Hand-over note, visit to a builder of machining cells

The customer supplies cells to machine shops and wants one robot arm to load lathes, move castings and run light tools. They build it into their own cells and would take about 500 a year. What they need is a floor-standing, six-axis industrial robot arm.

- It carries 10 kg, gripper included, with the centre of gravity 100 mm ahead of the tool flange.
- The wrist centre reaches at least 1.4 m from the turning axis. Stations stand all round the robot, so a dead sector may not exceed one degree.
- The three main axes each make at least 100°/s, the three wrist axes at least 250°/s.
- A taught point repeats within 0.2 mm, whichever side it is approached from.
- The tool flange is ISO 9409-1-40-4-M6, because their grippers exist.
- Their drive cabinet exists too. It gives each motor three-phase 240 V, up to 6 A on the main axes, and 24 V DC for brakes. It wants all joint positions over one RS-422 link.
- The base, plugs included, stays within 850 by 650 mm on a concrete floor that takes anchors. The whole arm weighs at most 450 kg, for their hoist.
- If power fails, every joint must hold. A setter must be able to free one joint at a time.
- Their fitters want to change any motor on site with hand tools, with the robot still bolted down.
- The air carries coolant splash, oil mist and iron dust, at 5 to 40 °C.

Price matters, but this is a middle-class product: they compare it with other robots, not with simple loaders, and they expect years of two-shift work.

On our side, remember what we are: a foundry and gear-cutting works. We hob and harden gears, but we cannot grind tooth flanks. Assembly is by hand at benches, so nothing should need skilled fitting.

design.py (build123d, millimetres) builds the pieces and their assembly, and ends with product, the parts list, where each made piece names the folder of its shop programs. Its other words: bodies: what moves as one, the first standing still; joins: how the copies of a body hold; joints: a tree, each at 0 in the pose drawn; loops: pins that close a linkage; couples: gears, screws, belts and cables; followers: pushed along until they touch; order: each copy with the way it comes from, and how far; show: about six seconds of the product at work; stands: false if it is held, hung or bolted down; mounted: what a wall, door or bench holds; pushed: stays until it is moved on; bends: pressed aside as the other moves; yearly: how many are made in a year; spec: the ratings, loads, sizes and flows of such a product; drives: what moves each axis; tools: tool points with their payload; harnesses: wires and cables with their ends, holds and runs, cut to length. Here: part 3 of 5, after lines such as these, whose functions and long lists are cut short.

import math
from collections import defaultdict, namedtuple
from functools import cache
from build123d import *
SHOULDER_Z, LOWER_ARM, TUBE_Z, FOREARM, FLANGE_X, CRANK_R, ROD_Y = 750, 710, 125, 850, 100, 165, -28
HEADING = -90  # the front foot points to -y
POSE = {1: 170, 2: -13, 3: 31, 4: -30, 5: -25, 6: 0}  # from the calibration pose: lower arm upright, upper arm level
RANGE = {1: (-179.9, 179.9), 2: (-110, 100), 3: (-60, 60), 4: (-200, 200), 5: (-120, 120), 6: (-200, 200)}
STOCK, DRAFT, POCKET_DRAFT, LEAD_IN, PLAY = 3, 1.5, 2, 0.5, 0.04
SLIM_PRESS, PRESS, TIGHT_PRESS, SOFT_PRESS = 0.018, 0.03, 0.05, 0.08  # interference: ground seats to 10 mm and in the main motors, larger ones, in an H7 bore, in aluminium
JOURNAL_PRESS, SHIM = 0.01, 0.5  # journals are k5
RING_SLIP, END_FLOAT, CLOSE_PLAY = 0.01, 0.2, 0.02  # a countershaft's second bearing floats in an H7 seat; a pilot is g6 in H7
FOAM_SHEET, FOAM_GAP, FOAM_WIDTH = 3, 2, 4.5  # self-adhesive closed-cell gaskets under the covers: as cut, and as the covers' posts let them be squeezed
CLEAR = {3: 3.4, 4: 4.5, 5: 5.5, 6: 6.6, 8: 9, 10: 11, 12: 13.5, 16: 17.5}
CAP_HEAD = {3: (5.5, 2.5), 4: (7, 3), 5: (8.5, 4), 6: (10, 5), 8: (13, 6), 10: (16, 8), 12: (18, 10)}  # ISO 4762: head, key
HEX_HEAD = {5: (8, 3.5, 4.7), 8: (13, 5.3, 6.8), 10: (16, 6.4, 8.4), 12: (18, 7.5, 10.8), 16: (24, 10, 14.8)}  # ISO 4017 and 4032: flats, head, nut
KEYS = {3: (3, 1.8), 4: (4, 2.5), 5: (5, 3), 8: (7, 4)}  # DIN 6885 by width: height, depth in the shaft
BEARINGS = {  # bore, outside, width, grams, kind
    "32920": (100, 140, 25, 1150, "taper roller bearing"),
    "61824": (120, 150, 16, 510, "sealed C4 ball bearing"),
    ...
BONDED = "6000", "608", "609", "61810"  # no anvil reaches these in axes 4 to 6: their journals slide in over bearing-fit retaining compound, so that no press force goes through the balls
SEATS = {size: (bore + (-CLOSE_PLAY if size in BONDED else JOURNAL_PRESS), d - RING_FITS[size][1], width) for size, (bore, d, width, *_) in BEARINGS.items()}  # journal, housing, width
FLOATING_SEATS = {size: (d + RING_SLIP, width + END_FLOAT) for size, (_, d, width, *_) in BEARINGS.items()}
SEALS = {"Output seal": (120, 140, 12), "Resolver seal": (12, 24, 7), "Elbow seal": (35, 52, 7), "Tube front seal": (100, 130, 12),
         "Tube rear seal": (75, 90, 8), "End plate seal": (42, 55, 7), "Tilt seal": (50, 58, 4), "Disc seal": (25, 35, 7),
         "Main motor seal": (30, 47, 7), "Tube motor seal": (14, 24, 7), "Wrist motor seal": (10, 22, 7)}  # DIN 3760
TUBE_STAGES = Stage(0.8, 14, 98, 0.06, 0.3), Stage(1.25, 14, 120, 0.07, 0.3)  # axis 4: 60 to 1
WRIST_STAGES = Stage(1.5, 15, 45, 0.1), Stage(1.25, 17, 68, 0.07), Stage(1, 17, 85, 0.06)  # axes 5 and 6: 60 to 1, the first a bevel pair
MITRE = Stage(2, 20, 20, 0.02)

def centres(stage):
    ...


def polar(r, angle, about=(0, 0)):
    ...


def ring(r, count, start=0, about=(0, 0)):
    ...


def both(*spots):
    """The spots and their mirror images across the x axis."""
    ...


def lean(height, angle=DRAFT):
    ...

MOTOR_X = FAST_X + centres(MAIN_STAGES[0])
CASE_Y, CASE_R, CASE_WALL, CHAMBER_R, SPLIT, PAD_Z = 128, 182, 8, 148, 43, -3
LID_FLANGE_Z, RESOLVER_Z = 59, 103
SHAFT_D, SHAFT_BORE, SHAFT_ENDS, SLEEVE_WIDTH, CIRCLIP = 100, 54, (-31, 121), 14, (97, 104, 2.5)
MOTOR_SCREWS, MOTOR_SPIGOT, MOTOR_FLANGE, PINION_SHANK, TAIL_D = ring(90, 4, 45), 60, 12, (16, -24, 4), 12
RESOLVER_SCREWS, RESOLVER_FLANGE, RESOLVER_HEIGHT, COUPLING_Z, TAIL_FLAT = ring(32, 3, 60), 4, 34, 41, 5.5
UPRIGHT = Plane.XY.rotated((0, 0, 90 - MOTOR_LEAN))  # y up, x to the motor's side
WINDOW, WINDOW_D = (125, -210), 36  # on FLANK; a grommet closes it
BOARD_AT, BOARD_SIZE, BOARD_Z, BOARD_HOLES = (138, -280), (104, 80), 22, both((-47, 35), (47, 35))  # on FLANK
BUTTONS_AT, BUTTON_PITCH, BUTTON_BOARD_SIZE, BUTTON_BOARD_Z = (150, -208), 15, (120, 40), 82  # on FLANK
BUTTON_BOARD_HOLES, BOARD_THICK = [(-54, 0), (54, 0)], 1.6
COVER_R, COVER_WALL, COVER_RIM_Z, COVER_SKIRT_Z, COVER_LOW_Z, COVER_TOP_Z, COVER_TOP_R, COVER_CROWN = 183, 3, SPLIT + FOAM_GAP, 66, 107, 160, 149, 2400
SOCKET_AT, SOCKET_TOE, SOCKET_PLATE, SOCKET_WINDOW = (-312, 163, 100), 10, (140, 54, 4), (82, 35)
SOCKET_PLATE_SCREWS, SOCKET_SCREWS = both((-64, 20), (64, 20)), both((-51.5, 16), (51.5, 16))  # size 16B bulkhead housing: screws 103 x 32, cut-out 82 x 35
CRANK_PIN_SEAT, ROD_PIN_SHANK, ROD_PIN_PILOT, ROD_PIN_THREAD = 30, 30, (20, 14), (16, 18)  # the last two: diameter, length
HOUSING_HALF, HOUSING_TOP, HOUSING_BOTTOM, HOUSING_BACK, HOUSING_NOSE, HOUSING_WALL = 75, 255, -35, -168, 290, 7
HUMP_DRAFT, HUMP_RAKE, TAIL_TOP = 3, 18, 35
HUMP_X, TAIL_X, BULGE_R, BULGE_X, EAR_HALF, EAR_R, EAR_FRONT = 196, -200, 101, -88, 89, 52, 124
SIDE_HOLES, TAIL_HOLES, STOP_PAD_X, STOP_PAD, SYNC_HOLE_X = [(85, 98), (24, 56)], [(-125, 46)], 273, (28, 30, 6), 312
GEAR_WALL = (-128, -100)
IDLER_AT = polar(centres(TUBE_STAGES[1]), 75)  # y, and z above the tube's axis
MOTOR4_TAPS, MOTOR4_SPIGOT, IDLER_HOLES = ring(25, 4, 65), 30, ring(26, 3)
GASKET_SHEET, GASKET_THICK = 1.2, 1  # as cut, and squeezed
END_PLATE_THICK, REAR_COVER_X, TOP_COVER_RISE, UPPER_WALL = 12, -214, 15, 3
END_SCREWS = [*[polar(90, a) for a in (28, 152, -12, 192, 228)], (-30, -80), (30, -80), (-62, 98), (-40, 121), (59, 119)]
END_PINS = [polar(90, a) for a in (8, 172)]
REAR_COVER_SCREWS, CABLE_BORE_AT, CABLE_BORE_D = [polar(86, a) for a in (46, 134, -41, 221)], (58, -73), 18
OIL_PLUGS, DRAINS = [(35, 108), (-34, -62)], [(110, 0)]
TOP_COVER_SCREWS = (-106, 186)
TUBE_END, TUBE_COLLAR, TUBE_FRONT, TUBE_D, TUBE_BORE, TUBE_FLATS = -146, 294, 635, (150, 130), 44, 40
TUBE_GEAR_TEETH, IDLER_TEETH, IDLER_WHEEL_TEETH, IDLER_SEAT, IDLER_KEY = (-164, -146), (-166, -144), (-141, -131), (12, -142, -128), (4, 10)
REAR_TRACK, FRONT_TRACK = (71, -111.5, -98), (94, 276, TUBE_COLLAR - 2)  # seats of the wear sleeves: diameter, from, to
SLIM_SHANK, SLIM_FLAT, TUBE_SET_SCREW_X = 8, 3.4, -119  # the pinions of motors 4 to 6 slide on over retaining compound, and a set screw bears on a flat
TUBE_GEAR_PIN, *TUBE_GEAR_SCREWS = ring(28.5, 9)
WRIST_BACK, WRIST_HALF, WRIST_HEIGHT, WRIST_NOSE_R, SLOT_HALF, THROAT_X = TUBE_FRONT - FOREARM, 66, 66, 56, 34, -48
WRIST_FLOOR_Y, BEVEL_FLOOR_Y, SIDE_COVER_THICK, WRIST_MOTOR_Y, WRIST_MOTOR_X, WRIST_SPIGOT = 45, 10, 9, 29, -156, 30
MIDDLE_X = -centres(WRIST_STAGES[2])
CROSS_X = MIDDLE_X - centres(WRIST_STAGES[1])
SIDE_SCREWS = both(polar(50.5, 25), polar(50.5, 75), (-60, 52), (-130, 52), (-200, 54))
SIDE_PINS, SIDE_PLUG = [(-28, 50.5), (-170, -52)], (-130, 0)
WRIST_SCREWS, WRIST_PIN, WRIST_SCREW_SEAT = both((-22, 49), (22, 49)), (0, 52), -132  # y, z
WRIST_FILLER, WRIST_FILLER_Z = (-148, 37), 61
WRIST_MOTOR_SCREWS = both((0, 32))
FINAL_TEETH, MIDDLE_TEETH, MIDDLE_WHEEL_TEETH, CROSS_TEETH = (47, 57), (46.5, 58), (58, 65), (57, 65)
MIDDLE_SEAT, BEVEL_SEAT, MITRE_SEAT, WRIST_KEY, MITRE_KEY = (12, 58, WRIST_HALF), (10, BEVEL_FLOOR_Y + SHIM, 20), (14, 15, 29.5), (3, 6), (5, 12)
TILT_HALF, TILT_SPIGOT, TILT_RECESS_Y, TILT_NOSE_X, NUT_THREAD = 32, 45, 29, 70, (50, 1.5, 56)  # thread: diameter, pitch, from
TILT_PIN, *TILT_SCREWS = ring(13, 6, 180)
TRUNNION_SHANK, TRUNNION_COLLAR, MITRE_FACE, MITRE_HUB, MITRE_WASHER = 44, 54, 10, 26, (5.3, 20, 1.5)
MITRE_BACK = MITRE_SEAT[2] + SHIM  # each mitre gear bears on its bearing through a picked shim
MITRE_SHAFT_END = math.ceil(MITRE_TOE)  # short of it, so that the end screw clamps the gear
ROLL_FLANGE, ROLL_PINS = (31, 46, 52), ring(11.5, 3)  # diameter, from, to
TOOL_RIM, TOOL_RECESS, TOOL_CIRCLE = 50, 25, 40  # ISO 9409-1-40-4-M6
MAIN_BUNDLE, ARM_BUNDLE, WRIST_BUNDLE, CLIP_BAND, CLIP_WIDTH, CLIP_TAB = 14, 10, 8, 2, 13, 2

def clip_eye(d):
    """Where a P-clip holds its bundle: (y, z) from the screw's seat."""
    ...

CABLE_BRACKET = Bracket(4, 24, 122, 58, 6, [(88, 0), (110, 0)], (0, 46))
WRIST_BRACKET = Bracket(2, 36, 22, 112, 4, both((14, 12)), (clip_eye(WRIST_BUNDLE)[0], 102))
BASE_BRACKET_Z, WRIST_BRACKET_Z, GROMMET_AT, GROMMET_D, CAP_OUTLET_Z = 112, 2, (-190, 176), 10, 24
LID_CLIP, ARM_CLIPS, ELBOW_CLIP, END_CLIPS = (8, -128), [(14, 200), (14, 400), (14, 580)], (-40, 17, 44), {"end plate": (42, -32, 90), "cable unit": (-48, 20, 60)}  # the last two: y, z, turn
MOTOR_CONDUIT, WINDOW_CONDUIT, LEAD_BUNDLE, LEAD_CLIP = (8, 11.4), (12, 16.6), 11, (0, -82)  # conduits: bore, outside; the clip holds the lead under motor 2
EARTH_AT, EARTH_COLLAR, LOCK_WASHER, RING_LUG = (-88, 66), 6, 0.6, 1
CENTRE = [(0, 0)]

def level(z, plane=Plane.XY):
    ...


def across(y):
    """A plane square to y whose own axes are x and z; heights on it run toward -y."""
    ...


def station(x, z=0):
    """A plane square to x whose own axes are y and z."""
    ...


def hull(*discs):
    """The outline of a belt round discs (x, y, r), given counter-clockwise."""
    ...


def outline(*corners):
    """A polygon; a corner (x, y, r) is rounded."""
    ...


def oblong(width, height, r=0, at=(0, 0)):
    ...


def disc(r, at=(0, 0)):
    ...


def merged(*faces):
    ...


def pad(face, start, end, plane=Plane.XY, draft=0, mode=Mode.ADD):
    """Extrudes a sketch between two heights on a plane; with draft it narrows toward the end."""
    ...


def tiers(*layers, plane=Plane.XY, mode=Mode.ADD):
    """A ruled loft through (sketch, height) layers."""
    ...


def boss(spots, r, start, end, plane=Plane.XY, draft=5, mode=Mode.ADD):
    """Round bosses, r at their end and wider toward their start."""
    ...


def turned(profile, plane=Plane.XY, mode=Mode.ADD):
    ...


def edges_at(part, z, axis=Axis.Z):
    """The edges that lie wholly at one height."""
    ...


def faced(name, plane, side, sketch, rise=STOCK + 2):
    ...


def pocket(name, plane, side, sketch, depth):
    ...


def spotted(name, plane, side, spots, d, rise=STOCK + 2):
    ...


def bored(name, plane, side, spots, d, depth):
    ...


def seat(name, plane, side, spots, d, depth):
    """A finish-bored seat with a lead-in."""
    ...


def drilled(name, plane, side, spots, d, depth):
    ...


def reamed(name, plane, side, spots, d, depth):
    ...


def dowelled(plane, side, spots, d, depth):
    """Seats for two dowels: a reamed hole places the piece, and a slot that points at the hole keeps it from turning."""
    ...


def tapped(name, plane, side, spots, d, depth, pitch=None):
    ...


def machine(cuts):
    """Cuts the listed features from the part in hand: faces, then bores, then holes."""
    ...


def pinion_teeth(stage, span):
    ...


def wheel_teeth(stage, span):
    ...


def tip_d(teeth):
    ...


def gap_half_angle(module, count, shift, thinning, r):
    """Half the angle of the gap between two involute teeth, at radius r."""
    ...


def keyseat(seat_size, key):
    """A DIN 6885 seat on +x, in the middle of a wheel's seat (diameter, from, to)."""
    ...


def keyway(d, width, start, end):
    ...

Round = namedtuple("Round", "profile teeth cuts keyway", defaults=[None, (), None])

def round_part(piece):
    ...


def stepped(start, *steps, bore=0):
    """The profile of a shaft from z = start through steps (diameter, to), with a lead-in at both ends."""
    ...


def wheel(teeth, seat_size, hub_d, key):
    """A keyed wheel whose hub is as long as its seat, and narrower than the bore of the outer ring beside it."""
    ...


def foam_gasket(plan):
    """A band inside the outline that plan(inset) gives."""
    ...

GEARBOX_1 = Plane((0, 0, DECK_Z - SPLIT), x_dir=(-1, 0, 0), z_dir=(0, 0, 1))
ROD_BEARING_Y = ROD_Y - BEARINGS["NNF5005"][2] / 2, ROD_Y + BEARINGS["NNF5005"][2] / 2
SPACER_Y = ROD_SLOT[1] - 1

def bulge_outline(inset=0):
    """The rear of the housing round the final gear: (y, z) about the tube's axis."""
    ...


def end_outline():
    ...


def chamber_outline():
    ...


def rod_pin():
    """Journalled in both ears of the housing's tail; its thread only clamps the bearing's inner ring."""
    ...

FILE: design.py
@cache
def make_rod_pin():
    return round_part(rod_pin())


def rod_spacer():
    return Round(stepped(ROD_BEARING_Y[1], (ROD_PIN_SHANK - 1, SPACER_Y), bore=ROD_PIN_PILOT[0] + 0.2))


@cache
def make_rod_spacer():
    return round_part(rod_spacer())


def tube_profile():
    """The tube's turned outside, from its rear end forward; z is the upper arm's x."""
    front_seat = HOUSING_NOSE - SEALS["Tube front seal"][2] - 2
    (rear, start, end), (front, _, collar) = REAR_TRACK, FRONT_TRACK
    return [(70, TUBE_END, 1), (70, start + 0.5), (rear + SOFT_PRESS, start + 2), (rear + SOFT_PRESS, end), (74, end), (74, 236), (88, 250), (90, 254), (90, front_seat),
            (front + SOFT_PRESS, front_seat, LEAD_IN), (front + SOFT_PRESS, collar),
            (142, TUBE_COLLAR - 2), (142, TUBE_COLLAR + 6), (TUBE_D[0], TUBE_COLLAR + 6, 1.5), (TUBE_D[0], 350), (TUBE_D[1], TUBE_FRONT)]


@cache
def tube_room():
    with BuildPart() as part:
        turned([(0, TUBE_END - 10), (TUBE_BORE, TUBE_END - 10), (TUBE_BORE, -110), (56, -80), (56, 240), (72, 280), (76, 304), (124, 310), (132, 322), (132, 350), (118, 520), (118, TUBE_FRONT + 10), (0, TUBE_FRONT + 10)])
        for side in (1, -1):  # ledges for the wrist's screws
            pad(outline((side * TUBE_FLATS, 700), (side * TUBE_FLATS, 600), (side * 66, 540), (side * 66, 700)), -70, 70, station(0), mode=Mode.SUBTRACT)
    return part.part


def tube_cuts():
    front, rear = level(TUBE_FRONT), level(TUBE_END)
    return [tapped("wrist screws", front, 1, WRIST_SCREWS, 8, 21), reamed("wrist dowels", front, 1, both(WRIST_PIN), 6, 10),
            tapped("gear screws", rear, -1, TUBE_GEAR_SCREWS, 6, 17), reamed("gear dowel", rear, -1, [TUBE_GEAR_PIN], 6, 10),
            reamed("sync pin", across(-TUBE_D[0] / 2), 1, [(0, SYNC_HOLE_X)], 6, 6)]  # in line with the housing's stop pad at the zero of axis 4


@cache
def make_tube():
    with BuildPart() as part:
        turned([(0, TUBE_END), *tube_profile(), (0, TUBE_FRONT)])
        add(tube_room(), mode=Mode.SUBTRACT)
        machine(tube_cuts())
    return part.part


def wear_sleeve(track, seal):
    """A hardened, plunge-ground track for a seal's lip, pressed on the tube."""
    bore, start, end = track
    return Round(stepped(start, (SEALS[seal][0], end), bore=bore))


def rear_wear_sleeve():
    return wear_sleeve(REAR_TRACK, "Tube rear seal")


def front_wear_sleeve():
    return wear_sleeve(FRONT_TRACK, "Tube front seal")


@cache
def make_rear_wear_sleeve():
    return round_part(rear_wear_sleeve())


@cache
def make_front_wear_sleeve():
    return round_part(front_wear_sleeve())


def tube_gear():
    """Screwed to the tube's end; its sleeve preloads the rear bearing through a shim."""
    teeth, spigot = wheel_teeth(TUBE_STAGES[1], TUBE_GEAR_TEETH), SEALS["End plate seal"][0]
    back = HOUSING_BACK - GASKET_THICK - END_PLATE_THICK + 2
    profile = [(34, back, 2), (spigot, back, 1), (spigot, teeth.start), (tip_d(teeth), teeth.start), (tip_d(teeth), teeth.end), (79, teeth.end),
               (79, GEAR_WALL[0] - SHIM), (70 + PLAY, GEAR_WALL[0] - SHIM, LEAD_IN), (70 + PLAY, TUBE_END), (34, TUBE_END, 2)]
    face = level(teeth.start)
    return Round(profile, teeth, [bored("screw heads", face, -1, TUBE_GEAR_SCREWS, 11, 7), drilled("screws", face, -1, TUBE_GEAR_SCREWS, CLEAR[6], 19),
                                  drilled("dowel", face, -1, [TUBE_GEAR_PIN], 6.1, 19)])


@cache
def make_tube_gear():
    return round_part(tube_gear())


def idler_shaft():
    teeth, (d, start, end), (journal, _, width) = pinion_teeth(TUBE_STAGES[1], IDLER_TEETH), IDLER_SEAT, SEATS["6000"]
    plate = HOUSING_BACK - GASKET_THICK
    profile = stepped(plate - width, (journal, plate), (14, teeth.start), (tip_d(teeth), teeth.end), (14.5, start), (d + PRESS, end), (journal, end + width))
    return Round(profile, teeth, [keyseat(IDLER_SEAT, IDLER_KEY)])


@cache
def make_idler_shaft():
    return round_part(idler_shaft())


def idler_wheel():
    key_holes = drilled("key holes", level(IDLER_WHEEL_TEETH[1]), 1, IDLER_HOLES, 11, 11)
    return wheel(wheel_teeth(TUBE_STAGES[0], IDLER_WHEEL_TEETH), IDLER_SEAT, 19, IDLER_KEY)._replace(cuts=[key_holes])


@cache
def make_idler_wheel():
    return round_part(idler_wheel())


def tube_pinion():
    teeth = pinion_teeth(TUBE_STAGES[0], (IDLER_WHEEL_TEETH[0] - 1, IDLER_WHEEL_TEETH[1] + 1))
    flat = faced("set screw flat", station(SLIM_FLAT), 1, oblong(24, 6, 2.5, (0, TUBE_SET_SCREW_X)), 1)
    return Round(stepped(teeth.start, (tip_d(teeth), teeth.end), (9.5, teeth.end + 4), (SLIM_SHANK - CLOSE_PLAY, teeth.end + 22)), teeth, [flat])


@cache
def make_tube_pinion():
    return round_part(tube_pinion())


def end_plate_cuts():
    """The plate lies from z = 0 (rear) to its thickness."""
    front = level(END_PLATE_THICK)
    return [seat("seal", front, 1, CENTRE, SEALS["End plate seal"][1], SEALS["End plate seal"][2] + 1),
            bored("cable way", front.offset(-SEALS["End plate seal"][2] - 1), 1, CENTRE, 46, 4.5),
            seat("idler bearing", front, 1, [IDLER_AT], *FLOATING_SEATS["6000"]),
            *dowelled(front, 1, END_PINS, 6, 7),
            bored("idler relief", front.offset(-BEARINGS["6000"][2]), 1, [IDLER_AT], 20, 1),
            bored("harness way", front, 1, [CABLE_BORE_AT], CABLE_BORE_D, END_PLATE_THICK + 0.5),
            drilled("screws", front, 1, END_SCREWS, CLEAR[5], END_PLATE_THICK + 0.5),
            tapped("oil plugs", front, 1, OIL_PLUGS, 10, END_PLATE_THICK + 2.5, 1),
            tapped("cover posts and clips", Plane.XY, -1, REAR_COVER_SCREWS + [spot[:2] for spot in END_CLIPS.values()], 5, 8)]


@cache
def make_end_plate():
    with BuildPart() as part:
        pad(end_outline(), 0, END_PLATE_THICK)
        machine(end_plate_cuts())
    return part.part


@cache
def make_end_gasket():
    with BuildPart() as part:
        pad(end_outline(), 0, GASKET_SHEET)
        pad(chamber_outline(), 0, GASKET_SHEET, mode=Mode.SUBTRACT)
        with Locations(*END_SCREWS):
            Hole(CLEAR[5] / 2)
        with Locations(*END_PINS):
            Hole(CLEAR[6] / 2)
        with Locations(CABLE_BORE_AT):
            Hole(CABLE_BORE_D / 2)
    return part.part


REAR_COVER_DEPTH = HOUSING_BACK - GASKET_THICK - END_PLATE_THICK - REAR_COVER_X
USER_PADS = [(side * y, z) for y, z in ((20, 36), (54, 18)) for side in (1, -1)]  # knock-outs for the user's sockets


@cache
def rear_cover_form(inset):
    with BuildPart() as part:
        tiers((bulge_outline(inset), FOAM_GAP), (bulge_outline(inset + 1.5), REAR_COVER_DEPTH - inset))
        fillet(edges_at(part, REAR_COVER_DEPTH - inset), 7 - inset)
        for spot in USER_PADS:
            pad(oblong(27 - inset, 27 - inset, 4, spot), REAR_COVER_DEPTH - inset, REAR_COVER_DEPTH - inset + 0.8, draft=40)
    return part.part


def rear_cover_cuts():
    return [drilled("screws", level(REAR_COVER_DEPTH + 1), 1, REAR_COVER_SCREWS, 6, 6)]


@cache
def make_rear_cover():
    with BuildPart() as part:
        add(rear_cover_form(0))
        add(rear_cover_form(UPPER_WALL), mode=Mode.SUBTRACT)
        machine(rear_cover_cuts())
    return part.part


def top_cover_plan(less, inset):
    r, back = HOUSING_HALF - lean(HOUSING_TOP - TUBE_Z, HUMP_DRAFT) - less, HOUSING_BACK - END_PLATE_THICK + less
    return hull((HUMP_X - HUMP_RAKE, 0, r - inset), *[(back + 16, side * (r - 16), 16 - inset) for side in (1, -1)])


@cache
def top_cover_form(inset):
    steps = (0, 1, FOAM_GAP, 0), (1.5, 0.85, 6.5, 0.65), (9, 0.4, 10.5, 0.9), (26, 0, 13.5, 1), (50, 0, TOP_COVER_RISE, 1)  # in from the edge and up, each with the wall's share
    with BuildPart() as part:
        tiers(*[(top_cover_plan(less, across_wall * inset), z - up_wall * inset) for less, across_wall, z, up_wall in steps])
    return part.part


def top_cover_cuts():
    return [drilled("screws", level(TOP_COVER_RISE + 1), 1, [(x, 0) for x in TOP_COVER_SCREWS], 6, 6)]


@cache
def make_top_cover():
    with BuildPart() as part:
        add(top_cover_form(0))
        add(top_cover_form(UPPER_WALL), mode=Mode.SUBTRACT)
        machine(top_cover_cuts())
    return part.part


@cache
def make_rear_gasket():
    return foam_gasket(bulge_outline)


@cache
def make_top_gasket():
    return foam_gasket(lambda inset: top_cover_plan(0, inset))


# ================================================================ wrist
def wrist_outline(grow=0, back=WRIST_BACK):
    return hull((0, 0, WRIST_NOSE_R + grow), (back, WRIST_HEIGHT + grow, 0), (back, -WRIST_HEIGHT - grow, 0))


def wrist_pocket(inset=0):
    return hull((0, 0, 45.5 - inset), (MIDDLE_X, 0, 45.5 - inset)), hull((MIDDLE_X, 0, 45 - inset), (CROSS_X, 0, 39 - inset))


@cache
def wrist_body_form():
    wide = WRIST_HALF + STOCK
    with BuildPart() as part:
        edge, middle = wrist_outline(0, WRIST_BACK - STOCK), wrist_outline(lean(wide), WRIST_BACK - STOCK - lean(wide))
        tiers((edge, -wide), (middle, 0), (edge, wide), plane=across(0))
        for side in (1, -1):
            for sketch in wrist_pocket(2):
                pad(sketch, side * wide, side * (WRIST_FLOOR_Y + STOCK), across(0), POCKET_DRAFT, Mode.SUBTRACT)
            boss([(CROSS_X, 0)], 33, side * wide, side * (BEVEL_FLOOR_Y + STOCK), across(0), POCKET_DRAFT, Mode.SUBTRACT)
    return part.part


@cache
def wrist_rooms():
    """The cored hollows: the fork, whose round throat lets the tilt housing swing, and the motors' recess."""
    with BuildPart() as fork:
        boss(CENTRE, -THROAT_X, -SLOT_HALF, SLOT_HALF, across(0), 0)
        for side in (1, -1):
            way = polar(1, side * RANGE[5][1])
            throat = Plane((0, 0, 0), x_dir=(side * way[1], 0, -side * way[0]), z_dir=(way[0], 0, way[1]))
            pad(oblong(150, 2 * SLOT_HALF, 24, (31, 0)), -60, 120, throat)
        pad(oblong(80, 160, at=(40, 0)), -SLOT_HALF, SLOT_HALF, across(0))
    with BuildPart() as recess:
        pad(oblong(112, 70, 10), WRIST_BACK - 10, WRIST_MOTOR_X - STOCK, station(0))
    return fork.part, recess.part


def filler_plane(side):
    """Each drive has its filler on one of the wrist's narrow faces."""
    return level(WRIST_FILLER_Z, Plane.XY.rotated((90 - 90 * side, 0, 0)))


def wrist_body_cuts():
    back, floor, motors = station(WRIST_BACK), station(WRIST_MOTOR_X), [(side * WRIST_MOTOR_Y, 0) for side in (1, -1)]
    cuts = []
    for side in (1, -1):
        face, inner, deep = (across(side * y) for y in (WRIST_HALF, WRIST_FLOOR_Y, BEVEL_FLOOR_Y))
        filler = filler_plane(side)
        cuts += [faced("side", face, -side, oblong(350, 190, 40, (-80, 0))),
                 pocket("gear room", face, -side, merged(*wrist_pocket()), WRIST_HALF - WRIST_FLOOR_Y),
                 bored("bevel room", inner, -side, [(CROSS_X, 0)], 74, WRIST_FLOOR_Y - BEVEL_FLOOR_Y),
                 seat("tilt bearing", inner, -side, CENTRE, SEATS["61810"][1], BEARINGS["61810"][2] + SHIM),
                 seat("tilt seal", inner.offset(side * (BEARINGS["61810"][2] + SHIM)), -side, CENTRE, SEALS["Tilt seal"][1], 4.5),
                 seat("middle bearing", inner, -side, [(MIDDLE_X, 0)], *SEATS["609"][1:]),
                 seat("cross bearing", deep, -side, [(CROSS_X, 0)], *SEATS["608"][1:]),
                 bored("middle relief", inner.offset(side * BEARINGS["609"][2]), -side, [(MIDDLE_X, 0)], 16, 0.5),
                 bored("cross relief", deep.offset(side * BEARINGS["608"][2]), -side, [(CROSS_X, 0)], 16, 0.5),
                 spotted("filler seat", filler, 1, [WRIST_FILLER], 20, 4),
                 tapped("filler plug", filler, 1, [WRIST_FILLER], 10, 10, 1),
                 drilled("oil way", filler.offset(-12), 1, [WRIST_FILLER], 6, 40),
                 tapped("cover screws", face, -side, SIDE_SCREWS, 4, 10),
                 reamed("cover dowels", face, -side, [(x, -side * z) for x, z in SIDE_PINS], 4, 6)]
    return cuts + [
        faced("joint face", back, -1, oblong(190, 190, 40), 7),
        pocket("motor recess", back, -1, oblong(118, 76, 11), WRIST_MOTOR_X - WRIST_BACK),
        seat("motor spigots", floor, -1, motors, WRIST_SPIGOT, 20),
        tapped("motor screws", floor, -1, [(y, z) for y, _ in motors for _, z in WRIST_MOTOR_SCREWS], 4, 10),
        drilled("tube screws", back, -1, WRIST_SCREWS, CLEAR[8], WRIST_SCREW_SEAT - WRIST_BACK + 1),
        *dowelled(back, -1, both(WRIST_PIN), 6, 8),
        bored("screw heads", station(-50), 1, WRIST_SCREWS, 14, -50 - WRIST_SCREW_SEAT),
    ]


@cache
def make_wrist_body():
    with BuildPart() as part:
        add(wrist_body_form())
        for room in wrist_rooms():
            add(room, mode=Mode.SUBTRACT)
        machine(wrist_body_cuts())
    return part.part


def side_cover_outline():
    """The cover reaches back over the end of the tube."""
    return hull((0, 0, WRIST_NOSE_R), *[(WRIST_BACK - 14, side * (WRIST_HEIGHT - 3.3), 4) for side in (1, -1)])


def side_cover_cuts():
    """The cover lies from z = 0 (inside) to its thickness."""
    inside, outside, shafts = Plane.XY, level(SIDE_COVER_THICK), [*CENTRE, (MIDDLE_X, 0), (CROSS_X, 0)]
    return [seat("bearings", inside, -1, shafts[:2], *FLOATING_SEATS["608"]),
            seat("cross bearing", inside, -1, shafts[2:], FLOATING_SEATS["608"][0], BEARINGS["608"][2] + CLOSE_PLAY),
            bored("reliefs", level(BEARINGS["608"][2]), -1, shafts, 16, 0.5),
            *dowelled(inside, -1, SIDE_PINS, 4, 5),
            drilled("screws", inside, -1, SIDE_SCREWS, CLEAR[4], SIDE_COVER_THICK + 0.5),
            tapped("oil plug", inside, -1, [SIDE_PLUG], 10, SIDE_COVER_THICK + 2.5, 1),
            faced("rear step", outside.offset(-2), 1, oblong(50, 170, 11, (WRIST_BACK - 18, 0)), 3),
            pocket("hub ring", outside, 1, Face(disc(22).outer_wire(), [disc(17).outer_wire()]), 1),
            bored("plug seat", outside, 1, [SIDE_PLUG], 20, 2),
            bored("screw heads", outside, 1, SIDE_SCREWS, 8, 4.5)]


@cache
def make_side_cover():
    with BuildPart() as part:
        pad(side_cover_outline(), 0, SIDE_COVER_THICK)
        machine(side_cover_cuts())
    return part.part


def cross_shaft():
    """The bevel wheel is pressed home on its shoulder. A picked shim behind the wheel takes its thrust and sets the mesh; a second, under the cover, takes up the end float."""
    teeth, (d, start, end), (journal, _, width) = pinion_teeth(WRIST_STAGES[1], CROSS_TEETH), BEVEL_SEAT, SEATS["608"]
    profile = stepped(BEVEL_FLOOR_Y - width, (journal, start + END_FLOAT), (d + SLIM_PRESS, end), (14, teeth.start), (tip_d(teeth), teeth.end), (12, WRIST_HALF - SHIM), (journal, WRIST_HALF + width))
    return Round(profile, teeth, [keyseat(BEVEL_SEAT, WRIST_KEY)])


def middle_shaft():
    """The wheel's press fit carries the torque, and its key secures it. The larger bearing stands beside the pinion."""
    teeth, (d, _, end), (journal, _, width) = pinion_teeth(WRIST_STAGES[2], MIDDLE_TEETH), MIDDLE_SEAT, SEATS["608"]
    profile = stepped(WRIST_FLOOR_Y - BEARINGS["609"][2], (SEATS["609"][0], WRIST_FLOOR_Y), (12, teeth.start), (tip_d(teeth), teeth.end), (d + PRESS, end), (journal, end + width))
    return Round(profile, teeth, [keyseat(MIDDLE_SEAT, WRIST_KEY)])


def middle_wheel():
    return wheel(wheel_teeth(WRIST_STAGES[1], MIDDLE_WHEEL_TEETH), MIDDLE_SEAT, 17, WRIST_KEY)


def tilt_gear():
    """Final gear of axis 5, in one with the left trunnion."""
    teeth = wheel_teeth(WRIST_STAGES[2], FINAL_TEETH)
    profile = stepped(TILT_RECESS_Y, (TILT_SPIGOT, TILT_HALF + 0.5), (SEATS["61810"][0], WRIST_FLOOR_Y), (TRUNNION_COLLAR, teeth.start), (tip_d(teeth), teeth.end))
    profile[3] += (1,)  # leads the seal's lip on
    face = level(teeth.end)
    return Round(profile, teeth, [bored("screw heads", face, 1, TILT_SCREWS, 10, 10), drilled("screws", face, 1, TILT_SCREWS, CLEAR[5], 29),
                                  drilled("roll pin", face, 1, [TILT_PIN], 5, 29)])


def roll_gear():
    """Final spur gear of axis 6. It runs in the side cover; three spring pins, tight in both, join it to the roll shaft without play."""
    teeth, (d, _, floor), (journal, _, width) = wheel_teeth(WRIST_STAGES[2], FINAL_TEETH), ROLL_FLANGE, SEATS["608"]
    outside = stepped(teeth.start, (tip_d(teeth), teeth.end), (12, WRIST_HALF), (journal, WRIST_HALF + width))[1:]
    return Round([(0, floor), (d + PLAY, floor), (d + PLAY, teeth.start, LEAD_IN), *outside], teeth, [drilled("drive pins", level(teeth.end), 1, ROLL_PINS, 4, 8)])


def mitre_cuts():
    return [keyseat(MITRE_SEAT, MITRE_KEY), tapped("end screw", level(MITRE_SHAFT_END), -1, CENTRE, 5, 10)]


def roll_shaft():
    """Carries the driving mitre gear in the right trunnion."""
    (journal, _, width), (rim, back, face) = SEATS["3002"], ROLL_FLANGE
    profile = stepped(MITRE_SHAFT_END, (MITRE_SEAT[0] + PRESS, MITRE_BACK + END_FLOAT), (journal, MITRE_BACK + width), (18.5, back), (rim, face))
    return Round(profile, cuts=[*mitre_cuts(), drilled("drive pins", level(face), 1, ROLL_PINS, 4, 7)])


def trunnion():
    """Pressed in until its shoulder meets the housing's flat. A lip at its outer end takes the mitre's thrust from the bearing inside."""
    (_, bore, width), journal, shank_d, top = SEATS["3002"], SEATS["61810"][0], TRUNNION_SHANK + TIGHT_PRESS, FINAL_TEETH[0] - 0.5
    return Round([(41, 22), (shank_d, 22, LEAD_IN), (shank_d, TILT_HALF), (journal - 1, TILT_HALF), (journal, TILT_HALF + 1.5), (journal, WRIST_FLOOR_Y),
                  (TRUNNION_COLLAR, WRIST_FLOOR_Y), (TRUNNION_COLLAR, top), (33, top), (33, ROLL_FLANGE[1] - 0.5), (28, ROLL_FLANGE[1] - 0.5),
                  (28, MITRE_BACK + width), (bore, MITRE_BACK + width), (bore, 25)])


def tilt_housing():
    """z is axis 6 and x is axis 5."""
    bore, floor, (thread, _, start) = SEATS["3204"][1], MITRE_BACK, NUT_THREAD
    profile = [(0, -31), (54, -31), (80, -18), (80, 22), (66, 34), (56, TILT_NOSE_X), (thread, TILT_NOSE_X), (thread, start), (thread + 0.5, start), (thread + 0.5, start - 4),
               (bore, start - 4), (bore, floor), (TRUNNION_SHANK, floor), (TRUNNION_SHANK, -23), (0, -23)]
    left, right = station(TILT_HALF), station(-TILT_HALF)
    screws = lambda spots: [(b, a) for a, b in spots]
    return Round(profile, cuts=[
        faced("left flat", left, 1, oblong(90, 110, 11, (0, 5)), 9),
        seat("gear spigot", left, 1, CENTRE, TILT_SPIGOT + PLAY, TILT_HALF - TILT_RECESS_Y),
        tapped("gear screws", station(TILT_RECESS_Y), 1, screws(TILT_SCREWS), 5, 19),
        drilled("roll pin", station(TILT_RECESS_Y), 1, screws([TILT_PIN]), 5, 6),
        faced("right flat", right, -1, oblong(90, 110, 11, (0, 5)), 9),
        seat("trunnion", right, -1, CENTRE, TRUNNION_SHANK, 24),
        tapped("oil plug", level(-31), -1, CENTRE, 10, 13, 1)])


def bearing_nut():
    """Screws into the tilt housing's nose, clamps the disc's bearing and holds its seal."""
    (thread, _, start), (_, seal_d, seal_width), ring_face, tip = NUT_THREAD, SEALS["Disc seal"], MITRE_BACK + BEARINGS["3204"][2], 80
    profile = [(33, ring_face), (46.8, ring_face, LEAD_IN), (46.8, start + 2), (thread, start + 2, 1), (thread, TILT_NOSE_X - 3.5), (47.6, TILT_NOSE_X - 3.5), (47.6, TILT_NOSE_X + 0.5),
               (56, TILT_NOSE_X + 0.5), (56, TILT_NOSE_X + 7), (50, tip), (seal_d, tip, LEAD_IN), (seal_d, tip - seal_width), (33, tip - seal_width)]
    return Round(profile, cuts=[drilled("spanner hole", station(side * 28), side, [(0, TILT_NOSE_X + 4)], 4, 5) for side in (1, -1)])


def tool_disc():
    (journal, _, width), face = SEATS["3204"], level(FLANGE_X)
    profile = stepped(MITRE_SHAFT_END, (MITRE_SEAT[0] + PRESS, MITRE_BACK + END_FLOAT), (journal, MITRE_BACK + width), (SEALS["Disc seal"][0] + JOURNAL_PRESS, FLANGE_X - 17), (TOOL_RIM, FLANGE_X))[:-1]
    profile += [(TOOL_RECESS, FLANGE_X, LEAD_IN), (TOOL_RECESS, FLANGE_X - 6), (0, FLANGE_X - 6)]
    return Round(profile, cuts=[tapped("tool screws", face, 1, ring(TOOL_CIRCLE / 2, 4, 45), 6, 11), reamed("tool pin", face, 1, [(0, TOOL_CIRCLE / 2)], 6, 8), *mitre_cuts()])


@cache
def make_cross_shaft():
    return round_part(cross_shaft())


@cache
def make_middle_shaft():
    return round_part(middle_shaft())


@cache
def make_middle_wheel():
    return round_part(middle_wheel())


@cache
def make_tilt_gear():
    return round_part(tilt_gear())


@cache
def make_roll_gear():
    return round_part(roll_gear())


@cache
def make_roll_shaft():
    return round_part(roll_shaft())


@cache
def make_trunnion():
    return round_part(trunnion())


@cache
def make_tilt_housing():
    return round_part(tilt_housing())


@cache
def make_bearing_nut():
    return round_part(bearing_nut())


@cache
def make_tool_disc():
    return round_part(tool_disc())


# ================================================================ brackets and boards
def angle_bracket(size):
    t = size.thick
    with BuildPart() as part:
        pad(outline((0, 0, 2 * t), (size.foot, 0), (size.foot, t), (t, t, t), (t, size.leg), (0, size.leg)), -size.width / 2, size.width / 2, across(0))
        with Locations(*size.screws):
            Hole(CLEAR[size.screw] / 2)
        machine(bracket_cuts(size))
    return part.part


def bracket_cuts(size):
    return [drilled("clip screw", station(0), -1, [size.clip], CLEAR[5], size.thick + 2)]


@cache
def make_cable_bracket():  # holds the harness on axis 1, under the shaft and above it
    return angle_bracket(CABLE_BRACKET)


@cache
def make_wrist_bracket():
    return angle_bracket(WRIST_BRACKET)

def board(size, holes):
    with BuildPart() as part:
        pad(oblong(*size), 0, BOARD_THICK)
        with Locations(*holes):
            Hole(2.15)
    return part.part


@cache
def make_measurement_board():
    return board(BOARD_SIZE, BOARD_HOLES)


@cache
def make_button_board():
    return board(BUTTON_BOARD_SIZE, BUTTON_BOARD_HOLES)


# ================================================================ bought parts
def hexagon(flats):
    return outline(*ring(flats / math.sqrt(3), 6))


@cache
def plain(*profile):
    with BuildPart() as part:
        turned(profile)
    return part.part


def sleeve(bore, d, length):
    return plain((bore, 0), (d, 0), (d, length), (bore, length))


def shank(d, length):
    return [(0, -length), (d, -length, min(0.12 * d, 0.6)), (d, 0)]


@cache
def cap_screw(d, length):
    head, key = CAP_HEAD[d]
    with BuildPart() as part:
        turned([*shank(d, length), (head, 0), (head, d, 0.1 * d), (0, d)])
        pad(hexagon(key), 0.45 * d, d, mode=Mode.SUBTRACT)
    return part.part


@cache
def button_screw(d, length):
    with BuildPart() as part:
        turned([*shank(d, length), (1.9 * d, 0), (1.9 * d, 0.08 * d), (1.72 * d, 0.22 * d), (0.76 * d, 0.55 * d), (0, 0.55 * d)])
        pad(hexagon(0.6 * d), 0.2 * d, d, mode=Mode.SUBTRACT)
    return part.part


@cache
def set_screw(d, length):
    with BuildPart() as part:
        turned([*shank(d, length), (0, 0)])
        pad(hexagon(d / 2), -d / 2, 0, mode=Mode.SUBTRACT)
    return part.part


@cache
def hex_bolt(d, length):
    with BuildPart() as part:
        turned([*shank(d, length), (0, 0)])
        pad(hexagon(HEX_HEAD[d][0]), 0, HEX_HEAD[d][1])
    return part.part


@cache
def nut(d):
    with BuildPart() as part:
        pad(hexagon(HEX_HEAD[d][0]), 0, HEX_HEAD[d][2])
        Hole(d / 2)
    return part.part


@cache
def post(d, length):
    """A hexagon spacer with a stud below and a thread above."""
    with BuildPart() as part:
        turned([*shank(d, 7), (0, 0)])
        pad(hexagon(d + 3), 0, length)
        boss(CENTRE, d / 2, length - 9, length, draft=0, mode=Mode.SUBTRACT)
    return part.part


def earth_stud():
    with BuildPart() as part:
        turned([*shank(5, 7), (5, EARTH_COLLAR + 9, LEAD_IN), (0, EARTH_COLLAR + 9)])
        pad(hexagon(10), 0, EARTH_COLLAR)
    return part.part


def pin(d, length):
    return plain((0, 0), (d, 0, 0.4), (d, length, 0.4), (0, length))


def pull_dowel(d, length, puller):
    return plain((0, 0), (d, 0, 1), (d, length, 0.4), (puller, length), (puller, length - 1.5 * puller), (0, length - 1.5 * puller))


@cache
def key(width, length):
    with BuildPart() as part:
        pad(hull((0, (width - length) / 2, width / 2), (0, (length - width) / 2, width / 2)), 0, KEYS[width][0])
    return part.part


def race_d(size):
    bore, d = BEARINGS[size][:2]
    return bore + 0.32 * (d - bore)


def raceway(size, play):
    """The outside of a bearing's inner ring (play 0), or the rolling elements that run in it."""
    d, width = race_d(size) + 2 * play, BEARINGS[size][2]
    return [(d, 0.3 * width + play), (d - 0.2 * width, 0.3 * width + play), (d - 0.2 * width, 0.7 * width - play), (d, 0.7 * width - play)]


def inner_ring(size):  # a bearing is two rings; the rolling elements are part of the outer one
    bore, _, width = BEARINGS[size][:3]
    return plain((bore, 0), (race_d(size), 0), *raceway(size, 0), (race_d(size), width), (bore, width))


def outer_ring(size):
    _, d, width = BEARINGS[size][:3]
    return plain((race_d(size) + 0.1, 0.3), (d - 4, 0.3), (d - 4, 0), (d, 0), (d, width), (d - 4, width), (d - 4, width - 0.3), (race_d(size) + 0.1, width - 0.3),
                 *raceway(size, 0.05)[::-1])


def shaft_seal(name):
    bore, d, width = SEALS[name]
    lip, case = bore + min(5, (d - bore) / 2), d - min(3, (d - bore) / 3)
    return plain((bore + 2, 0), (d, 0), (d, width), (case, width), (case, 2), (lip, 2), (lip, width - 1), (bore, width - 1), (bore, width - 2.5))


@cache
def o_ring(bore, cord):
    with BuildPart() as part:
        Torus((bore + cord) / 2, cord / 2)
    return part.part


@cache
def circlip():
    with BuildPart() as part:
        add(sleeve(*CIRCLIP))
        pad(oblong(30, 10, at=(SHAFT_D / 2, 0)), 0, CIRCLIP[2], mode=Mode.SUBTRACT)
    return part.part


@cache
def oil_plug():
    with BuildPart() as part:
        turned([*shank(10, 8), (14, 0), (14, 3, 0.5), (0, 3)])
        pad(hexagon(5), -2, 3, mode=Mode.SUBTRACT)
    return part.part


def grease_nipple():
    with BuildPart() as part:
        turned([*shank(6, 5), (0, 0)])
        pad(hexagon(7), 0, 3)
        turned([(0, 1), (5, 3), (0, 3)], mode=Mode.SUBTRACT)
    return part.part


MOTOR_SOCKET, TERMINAL_BOX_Y = (35, 95, -56), 109
MOTOR_PLUG_REACH, MOTOR_PLUG_CORES, MOTOR_PLUG_TAIL = 62, -7, 26
SPIGOT_HEIGHT = {"Main motor": 5, "Tube motor": 3, "Wrist motor": 3}


def motor_nose(motor, spigot):
    """Profile of a motor's spigot, with the seat of its shaft seal."""
    (shaft, d, width), face = SEALS[f"{motor} seal"], SPIGOT_HEIGHT[motor]
    return [(spigot - PLAY, 0), (spigot - PLAY, face, LEAD_IN), (d, face), (d, face - width), (shaft + 0.1, face - width)]


@cache
def main_motor():
    """Stator of motors 1 to 3; z = 0 is the flange's face."""
    ribs = [corner for k in range(6) for corner in ((146, -98 + 13 * k), (160, -94 + 13 * k), (160, -91 + 13 * k), (146, -87 + 13 * k))]
    with BuildPart() as part:
        turned([(30.1, -98), *ribs, (146, -MOTOR_FLANGE), (160, -MOTOR_FLANGE), (160, 0), *motor_nose("Main motor", MOTOR_SPIGOT),
                (30.1, -26), (85, -26), (85, -88), (30.1, -88)])
        for x, y in MOTOR_SCREWS:
            pad(hull((0.7 * x, 0.7 * y, 24), (x, y, 10)), -MOTOR_FLANGE, 0)
        with Locations(*MOTOR_SCREWS):
            Hole(CLEAR[8] / 2)
        pad(oblong(2 * MOTOR_SOCKET[0], 44, 7, (0, MOTOR_SOCKET[2])), -60, -TERMINAL_BOX_Y, across(0))  # terminal box
    return part.part


@cache
def motor_plate():
    with BuildPart() as part:
        pad(oblong(48, 20, 2, (0, MOTOR_SOCKET[2])), -TERMINAL_BOX_Y, -TERMINAL_BOX_Y - 0.8, across(0))
    return part.part


def main_rotor():
    return plain((0, -120), (30, -120), (30, -114), (96, -114), (96, -109), (30, -109), (30, -87.9), (84, -87.9), (84, -26.1), (30, -26.1), (30, 7), (PINION_SHANK[0], 7),
                 (PINION_SHANK[0], PINION_SHANK[1] - PAD_Z - 1), (0, PINION_SHANK[1] - PAD_Z - 1))


def main_brake():
    return plain((0, -124), (138, -124, 4), (138, -98), (34, -98), (34, -108.7), (100, -108.7), (100, -114.3), (34, -114.3), (34, -121), (0, -121))


@cache
def motor_plug():
    """An angled round plug: z out of the socket; the lead leaves along x, through a gland that grips and seals its conduit."""
    elbow = station(0, MOTOR_PLUG_REACH)
    with BuildPart() as part:
        turned([(0, 0), (24, 0), (24, 14, 1), (19, 14), (19, MOTOR_PLUG_REACH), (0, MOTOR_PLUG_REACH)])
        turned([(0, -12), (22, -12, 4), (22, 14), (16, 16), (16, MOTOR_PLUG_TAIL), (0, MOTOR_PLUG_TAIL)], elbow)
        pad(disc(MOTOR_CONDUIT[1] / 2 + 0.1), MOTOR_PLUG_CORES, MOTOR_PLUG_TAIL, elbow, mode=Mode.SUBTRACT)
    return part.part


@cache
def resolver():
    with BuildPart() as part:
        spigot = SEALS["Resolver seal"][1] - PLAY
        turned([(14, -3), (spigot, -3, LEAD_IN), (spigot, 0), (74, 0), (74, RESOLVER_FLANGE), (52, RESOLVER_FLANGE), (52, RESOLVER_HEIGHT, 1), (18.1, RESOLVER_HEIGHT),
                (18.1, 28), (33, 28), (33, 4), (14, 4)])
        with Locations(*RESOLVER_SCREWS):
            Hole(CLEAR[4] / 2)
    return part.part


@cache
def resolver_rotor():
    with BuildPart() as part:
        turned([(TAIL_D, 4.1), (32.4, 4.1), (32.4, 27.9), (18, 27.9), (18, COUPLING_Z - 5), (24, COUPLING_Z - 5), (24, COUPLING_Z + 5), (TAIL_D, COUPLING_Z + 5)])
        boss([(0, COUPLING_Z)], 1.5, 0, 13, station(0), 0, Mode.SUBTRACT)
        boss([(0, COUPLING_Z)], 1.5, 0, -13, across(0), 0, Mode.SUBTRACT)
    return part.part


MOTOR4_LENGTH, WRIST_MOTOR_LENGTH = 175, 165
WRIST_MOTOR_TAPS = [(math.copysign(WRIST_MOTOR_Y, y) - y, WRIST_BRACKET_Z - x) for x, y in WRIST_BRACKET.screws]


def slim_stator(motor, d, length, spigot, shaft):
    """Profile of a small servo motor: windings, then brake, then resolver."""
    return [(0, -length), (d - 4, -length, 2), (d - 4, 30 - length), (d, 30 - length), (d, 62 - length), (d - 2, 62 - length), (d - 2, 64 - length), (d, 64 - length), (d, 0),
            *motor_nose(motor, spigot), (shaft + 0.1, -14), (29, -14), (29, 70 - length), (shaft + 0.1, 70 - length), (shaft + 0.1, 12 - length), (0, 12 - length)]


def slim_rotor(length, shaft, *nose):
    return plain((0, 14 - length), (shaft, 14 - length), (shaft, 70.1 - length), (28, 70.1 - length), (28, -14.1), (shaft, -14.1), *nose)


SLIM_SOCKETS, SLIM_SOCKET_HEIGHT = [(0, 10), (0, -10)], 9  # power, resolver


def slim_sockets(length):
    for spot in SLIM_SOCKETS:
        pad(oblong(17, 12, 0, spot), -length, -length - SLIM_SOCKET_HEIGHT)


@cache
def tube_motor():
    with BuildPart() as part:
        turned(slim_stator("Tube motor", 68, MOTOR4_LENGTH, MOTOR4_SPIGOT, 14))
        boss(MOTOR4_TAPS, 2.5, 0, -12, draft=0, mode=Mode.SUBTRACT)
        slim_sockets(MOTOR4_LENGTH)
    return part.part


@cache
def tube_rotor():
    tip = GEAR_WALL[1] - IDLER_WHEEL_TEETH[1] - 5
    with BuildPart() as part:
        add(slim_rotor(MOTOR4_LENGTH, 14, (14, tip), (SLIM_SHANK, tip), (SLIM_SHANK, tip - 19), (0, tip - 19)))
        boss([(0, GEAR_WALL[1] - TUBE_SET_SCREW_X)], 2, 0, 10, station(0), 0, Mode.SUBTRACT)
    return part.part


@cache
def wrist_motor():
    with BuildPart() as part:
        turned(slim_stator("Wrist motor", 55, WRIST_MOTOR_LENGTH, WRIST_SPIGOT, 10))
        for x, y in WRIST_MOTOR_SCREWS:
            pad(hull((0, 0.7 * y, 11), (x, y, 5)), -6, 0)
        with Locations(*WRIST_MOTOR_SCREWS):
            Hole(CLEAR[4] / 2)
        slim_sockets(WRIST_MOTOR_LENGTH)
        boss(WRIST_MOTOR_TAPS, 2, -WRIST_MOTOR_LENGTH, 8 - WRIST_MOTOR_LENGTH, draft=0, mode=Mode.SUBTRACT)
    return part.part


BEVEL_PINION_SEAT, BEVEL_SET_SCREW_Z = (SLIM_SHANK, 24, 47), 42


@cache
def wrist_rotor():
    apex, (d, start, end) = CROSS_X - WRIST_MOTOR_X, BEVEL_PINION_SEAT
    with BuildPart() as part:
        add(slim_rotor(WRIST_MOTOR_LENGTH, 10, (10, apex - end), (d - CLOSE_PLAY, apex - end), (d - CLOSE_PLAY, apex - start - 1, LEAD_IN), (0, apex - start - 1)))
        pad(oblong(d, 6, at=(0, apex - BEVEL_SET_SCREW_Z)), SLIM_FLAT, d, station(0), mode=Mode.SUBTRACT)
    return part.part


def bevel_gear(module, count, mate, play, face, seat_size, hub_d):
    """Adds a straight bevel gear whose cone's apex is the origin, with a tooth on +x."""
    cone, (bore, front, back) = math.atan2(count, mate), seat_size
    distance = module * count / 2 / math.sin(cone)
    virtual, small = count / math.cos(cone), 1 - face / distance
    on_cone = lambda height, f=1: (2 * f * (distance * math.sin(cone) + height * math.cos(cone)), f * (distance * math.cos(cone) - height * math.sin(cone)))
    heel, toe = on_cone(-1.8 * module), on_cone(-1.8 * module, small)
    turned([(bore, toe[1]), toe, on_cone(0.9 * module, small), on_cone(0.9 * module), heel, (hub_d, min(heel[1] + 3, back - 1)), (hub_d, back), (bore, back)])
    flank = []
    for height in (-1.25, -0.6, -0.3, 0, 0.35, 0.7, 1.1):
        r = module * (virtual / 2 + height)
        d, z = on_cone(module * height)
        flank.append((d / 2, gap_half_angle(module, virtual, 0, play / 2, r) / math.cos(cone), z))
    rays = [Vector(*polar(r, side * a), z) for side in (1, -1) for r, a, z in flank[::side]]
    pitch_line = Vector(math.sin(cone), 0, math.cos(cone))
    gap = Solid.make_loft([Wire.make_polygon([ray * (f * distance / ray.dot(pitch_line)) for ray in rays]) for f in (small - 0.03, 1.03)], ruled=True)
    with PolarLocations(0, count, 180 / count):
        add(gap, mode=Mode.SUBTRACT)


@cache
def bevel_pinion():
    module, pinion, gear, play, _ = WRIST_STAGES[0]
    with BuildPart() as part:
        bevel_gear(module, pinion, gear, play, 10, BEVEL_PINION_SEAT, 17)
        boss([(0, BEVEL_SET_SCREW_Z)], 2, 0, 10, station(0), 0, Mode.SUBTRACT)
    return part.part


@cache
def bevel_wheel():
    module, pinion, gear, play, _ = WRIST_STAGES[0]
    with BuildPart() as part:
        bore, back, front = BEVEL_SEAT[0], *(WRIST_MOTOR_Y - y for y in BEVEL_SEAT[1:])
        bevel_gear(module, gear, pinion, play, 10, (bore, front, back), 24)
        turned([(bore, front, LEAD_IN), (18, front), (18, back), (bore, back)])  # the hub reaches the shaft's shoulder
        keyway(BEVEL_SEAT[0], WRIST_KEY[0], 0, 30)
    return part.part


@cache
def mitre_gear():
    with BuildPart() as part:
        bevel_gear(*MITRE[:4], MITRE_FACE, MITRE_SEAT, MITRE_HUB)
        keyway(MITRE_SEAT[0], MITRE_KEY[0], 0, MITRE_SEAT[2])
    return part.part


SOCKET_HEIGHT, SOCKET_TAIL = 27, 6


@cache
def base_socket():
    with BuildPart() as part:
        pad(oblong(113, 43, 4), 0, 4)
        pad(oblong(93, 43, 4), 4, SOCKET_HEIGHT)
        pad(oblong(SOCKET_WINDOW[0] - 4, SOCKET_WINDOW[1] - 4, 2), -SOCKET_TAIL, 0)
        with Locations(*SOCKET_SCREWS):
            Hole(CLEAR[4] / 2)
    return part.part


@cache
def base_plug():
    with BuildPart() as part:
        pad(oblong(95, 47, 5), 0, 5)
        pad(oblong(93, 43, 6), 5, 42, draft=3)
        fillet(edges_at(part, 42), 3)
        for side in (1, -1):  # locking levers
            pad(oblong(14, 3, at=(0, side * 23)), -20, 26)
        turned([(0, -62), (20, -62, 2), (20, -52), (24, -52), (24, -40), (0, -40)], station(0, 23))
    return part.part


def grommet():
    return plain((4, -8), (GROMMET_D + 0.2, -8, 1), (GROMMET_D + 0.2, 0), (15, 0), (14, 2), (8, 6), (4, 6))


def window_grommet(bore):
    lip, waist = WINDOW_D + 7, WINDOW_D + 2.5
    return plain((bore, -5), (bore + 6, -5), (bore + 10, -2), (lip, -2, 1), (lip, 0), (waist, 0), (waist, CASE_WALL), (lip - 2, CASE_WALL), (WINDOW_D - 2, CASE_WALL + 2), (bore, CASE_WALL + 2))


@cache
def p_clip(d):
    with BuildPart() as part:
        pad(disc(d / 2 + CLIP_BAND - 0.1, clip_eye(d)), -CLIP_WIDTH / 2, CLIP_WIDTH / 2, station(0))
        pad(oblong(CLIP_WIDTH, clip_eye(d)[0] + 6, at=(0, clip_eye(d)[0] / 2 - 3)), 0, CLIP_TAB)
        pad(disc(d / 2, clip_eye(d)), -CLIP_WIDTH, CLIP_WIDTH, station(0), mode=Mode.SUBTRACT)
        Hole(CLEAR[5] / 2)
    return part.part


@cache
def brake_button():
    with BuildPart() as part:
        pad(oblong(12, 12, 1), 0, 16)
        boss(CENTRE, 4, 16, COVER_LOW_Z + 2.5 - BUTTON_BOARD_Z - BOARD_THICK, draft=0)
    return part.part


# ================================================================ where everything goes, and in which order
X, Y, Z = Vector(1, 0, 0), Vector(0, 1, 0), Vector(0, 0, 1)
FLIP = Rot(180, 0, 0)
LOCKED = "glue"  # anaerobic compound, on threads and pins that a swinging or turning load could work loose
BASE = Rot(0, 0, HEADING)
STAND = BASE * Rot(0, 0, POSE[1])
ARM = STAND * Pos(0, 0, SHOULDER_Z) * Rot(0, POSE[2], 0)
CRANK = ARM * Rot(0, POSE[3], 0)
ROD = CRANK * Pos(-CRANK_R, 0, 0) * Rot(0, -POSE[3], 0)
UPPER = ARM * Pos(0, 0, LOWER_ARM) * Rot(0, POSE[3], 0)
TUBE = UPPER * Pos(0, 0, TUBE_Z) * Rot(POSE[4], 0, 0)
WRIST = TUBE * Pos(FOREARM, 0, 0)
TILT = WRIST * Rot(0, POSE[5], 0)
DISC = TILT * Rot(POSE[6], 0, 0)

PLACES, BODIES, JOINS, JOINTS, COUPLES, HOLDS = defaultdict(list), defaultdict(list), [], [], [], {}


def aim(z, x, origin=(0, 0, 0)):
    return Plane(origin, x_dir=x, z_dir=z).location


def up(z):
    return Pos(0, 0, z)


def point(frame, *xyz):
    return [round(v, 3) for v in (frame * Pos(*xyz)).position]


def way(frame, direction=Z):
    return [round(v, 6) for v in (frame * Pos(direction)).position - frame.position]


def fit(piece, body, place, on=None, by="press"):
    """Places one copy of a piece on a body, joined to the copy `on`, and gives its name."""
    # Dowels (m6), spring pins and shaft seals are sold oversize, and are drawn at their nominal size
    PLACES[piece].append(place)
    copy = f"{piece}-{len(PLACES[piece])}"
    BODIES[body].append(copy)
    if on:
        JOINS.append([copy, on, by])
    return copy


def place_of(copy):
    piece, _, number = copy.rpartition("-")
    return PLACES[piece][int(number) - 1]


def put(copies, frame=None, travel=60, direction=Z):
    step = {"put": [copies] if isinstance(copies, str) else list(copies)}
    return step if frame is None else {**step, "from": way(frame, direction), "travel": travel}


def group(name, steps, frame, travel, direction=Z):
    return [{"group": name, "steps": steps}, put("@" + name, frame, travel, direction)]


def each(piece, body, frame, spots, travel=60, on=None, by="press"):
    """A step that puts a copy at each spot of a frame, from its +z side."""
    return put([fit(piece, body, frame * Pos(*spot), on, by) for spot in spots], frame, travel)


def body_of(copy):
    return next(body for body, copies in BODIES.items() if copy in copies)


def bearing(size, place, shaft, housing, floating=None):
    """floating: the ring, "inner" or "outer", that is free to slide in its seat."""
    rings = ("inner", shaft, LOCKED if size in BONDED else "press"), ("outer", housing, "press")
    return [fit(f"Bearing {size} {name}", body_of(host), place, None if name == floating else host, by) for name, host, by in rings]


def sealed_motor(motor, body, place):
    """A motor's stator and the shaft seal that it comes with, its lip toward the gear oil."""
    stator, seal = fit(motor, body, place), f"{motor} seal"
    return [stator, fit(seal, body, place * up(SPIGOT_HEIGHT[motor] - SEALS[seal][2]), stator)]


def hinge(name, on, moves, frame, direction=Z, axis=None):
    JOINTS.append({"name": name, "type": "hinge", "on": on, "moves": moves, "at": point(frame, 0, 0, 0), "axis": way(frame, direction)})
    if axis:
        JOINTS[-1]["range"] = [round(end - POSE[axis], 1) for end in RANGE[axis]]


def bearing_angle(gear, toward):
    local = (place_of(gear).inverse() * toward).position
    return math.degrees(math.atan2(local.Y, local.X))


def meshed(gear, stage, toward):
    """The place of a stage's pinion, its teeth in the gaps of its wheel."""
    angle = bearing_angle(gear, toward)
    return place_of(gear) * Rot(0, 0, angle) * Pos(centres(stage), 0, 0) * Rot(0, 0, 180 + (180 + angle * stage.wheel) / stage.pinion)


def bevel_meshed(gear, stage, toward):
    angle = bearing_angle(gear, toward)
    return place_of(gear) * Rot(0, 0, angle) * aim(X, Z) * Rot(0, 0, (180 + angle * stage.wheel) / stage.pinion)


def geared(pinion, gear, stage, on, joint=None):
    """Gives the pinion's body its hinge on a body, and couples it to the wheel's."""
    name, joint = body_of(pinion), joint or body_of(gear)
    hinge(name, on, name, place_of(pinion))
    sense = Vector(next(j["axis"] for j in JOINTS if j["name"] == joint)).dot(Vector(way(place_of(gear))))
    COUPLES.append({"follows": name, "drive": joint, "ratio": -round(sense) * stage.wheel / stage.pinion, "between": [pinion, gear]})


def keyed(shaft, piece, seat_size, size, side, place=Location()):
    """Presses a wheel on a shaft over its key, from one side; gives the wheel and the two steps."""
    frame, body, (d, start, end) = place_of(shaft), body_of(shaft), seat_size
    slot = frame * station(d / 2 - KEYS[size[0]][1], (start + end) / 2).location
    feather, gear = fit(f"Key {size[0]}x{size[1]}", body, slot), fit(piece, body, frame * place, shaft)
    return gear, [put(feather, slot, 20), put(gear, frame, 70, side * Z)]


def clip(name, d, body, frame, screw="Screw M5x8"):
    """A screwed P-clip that holds a harness along the frame's x."""
    copy = fit(f"Cable clip {d}", body, frame)
    HOLDS[name] = {"by": copy, "at": point(frame, 0, *clip_eye(d)), "along": way(frame, X)}
    return [put(copy, frame, 12), each(screw, body, frame * up(CLIP_TAB), CENTRE, 14)]


hinge("axis 1", "base", "stand", STAND, Z, 1)
hinge("axis 2", "stand", "lower arm", ARM, Y, 2)
hinge("axis 3", "lower arm", "upper arm", UPPER, Y, 3)
hinge("axis 4", "upper arm", "tube", TUBE, X, 4)
hinge("axis 5", "tube", "tilt housing", TILT, Y, 5)
hinge("axis 6", "tilt housing", "tool disc", DISC, X, 6)
hinge("crank", "stand", "crank", CRANK, Y)
hinge("rod", "crank", "rod", ROD * Pos(0, ROD_Y, 0), Y)

GEARBOX = {1: BASE * GEARBOX_1.location}
for number, hand in ((2, -1), (3, 1)):
    GEARBOX[number] = STAND * aim(hand * Y, -hand * X, (0, hand * CASE_Y, SHOULDER_Z)) * UPRIGHT.location.inverse()
MOTOR = {n: frame * Pos(MOTOR_X, 0, PAD_Z) * Rot(0, 0, 90 if n == 1 else 0) for n, frame in GEARBOX.items()}
RESOLVER = {n: frame * Pos(MOTOR_X, 0, RESOLVER_Z) for n, frame in GEARBOX.items()}
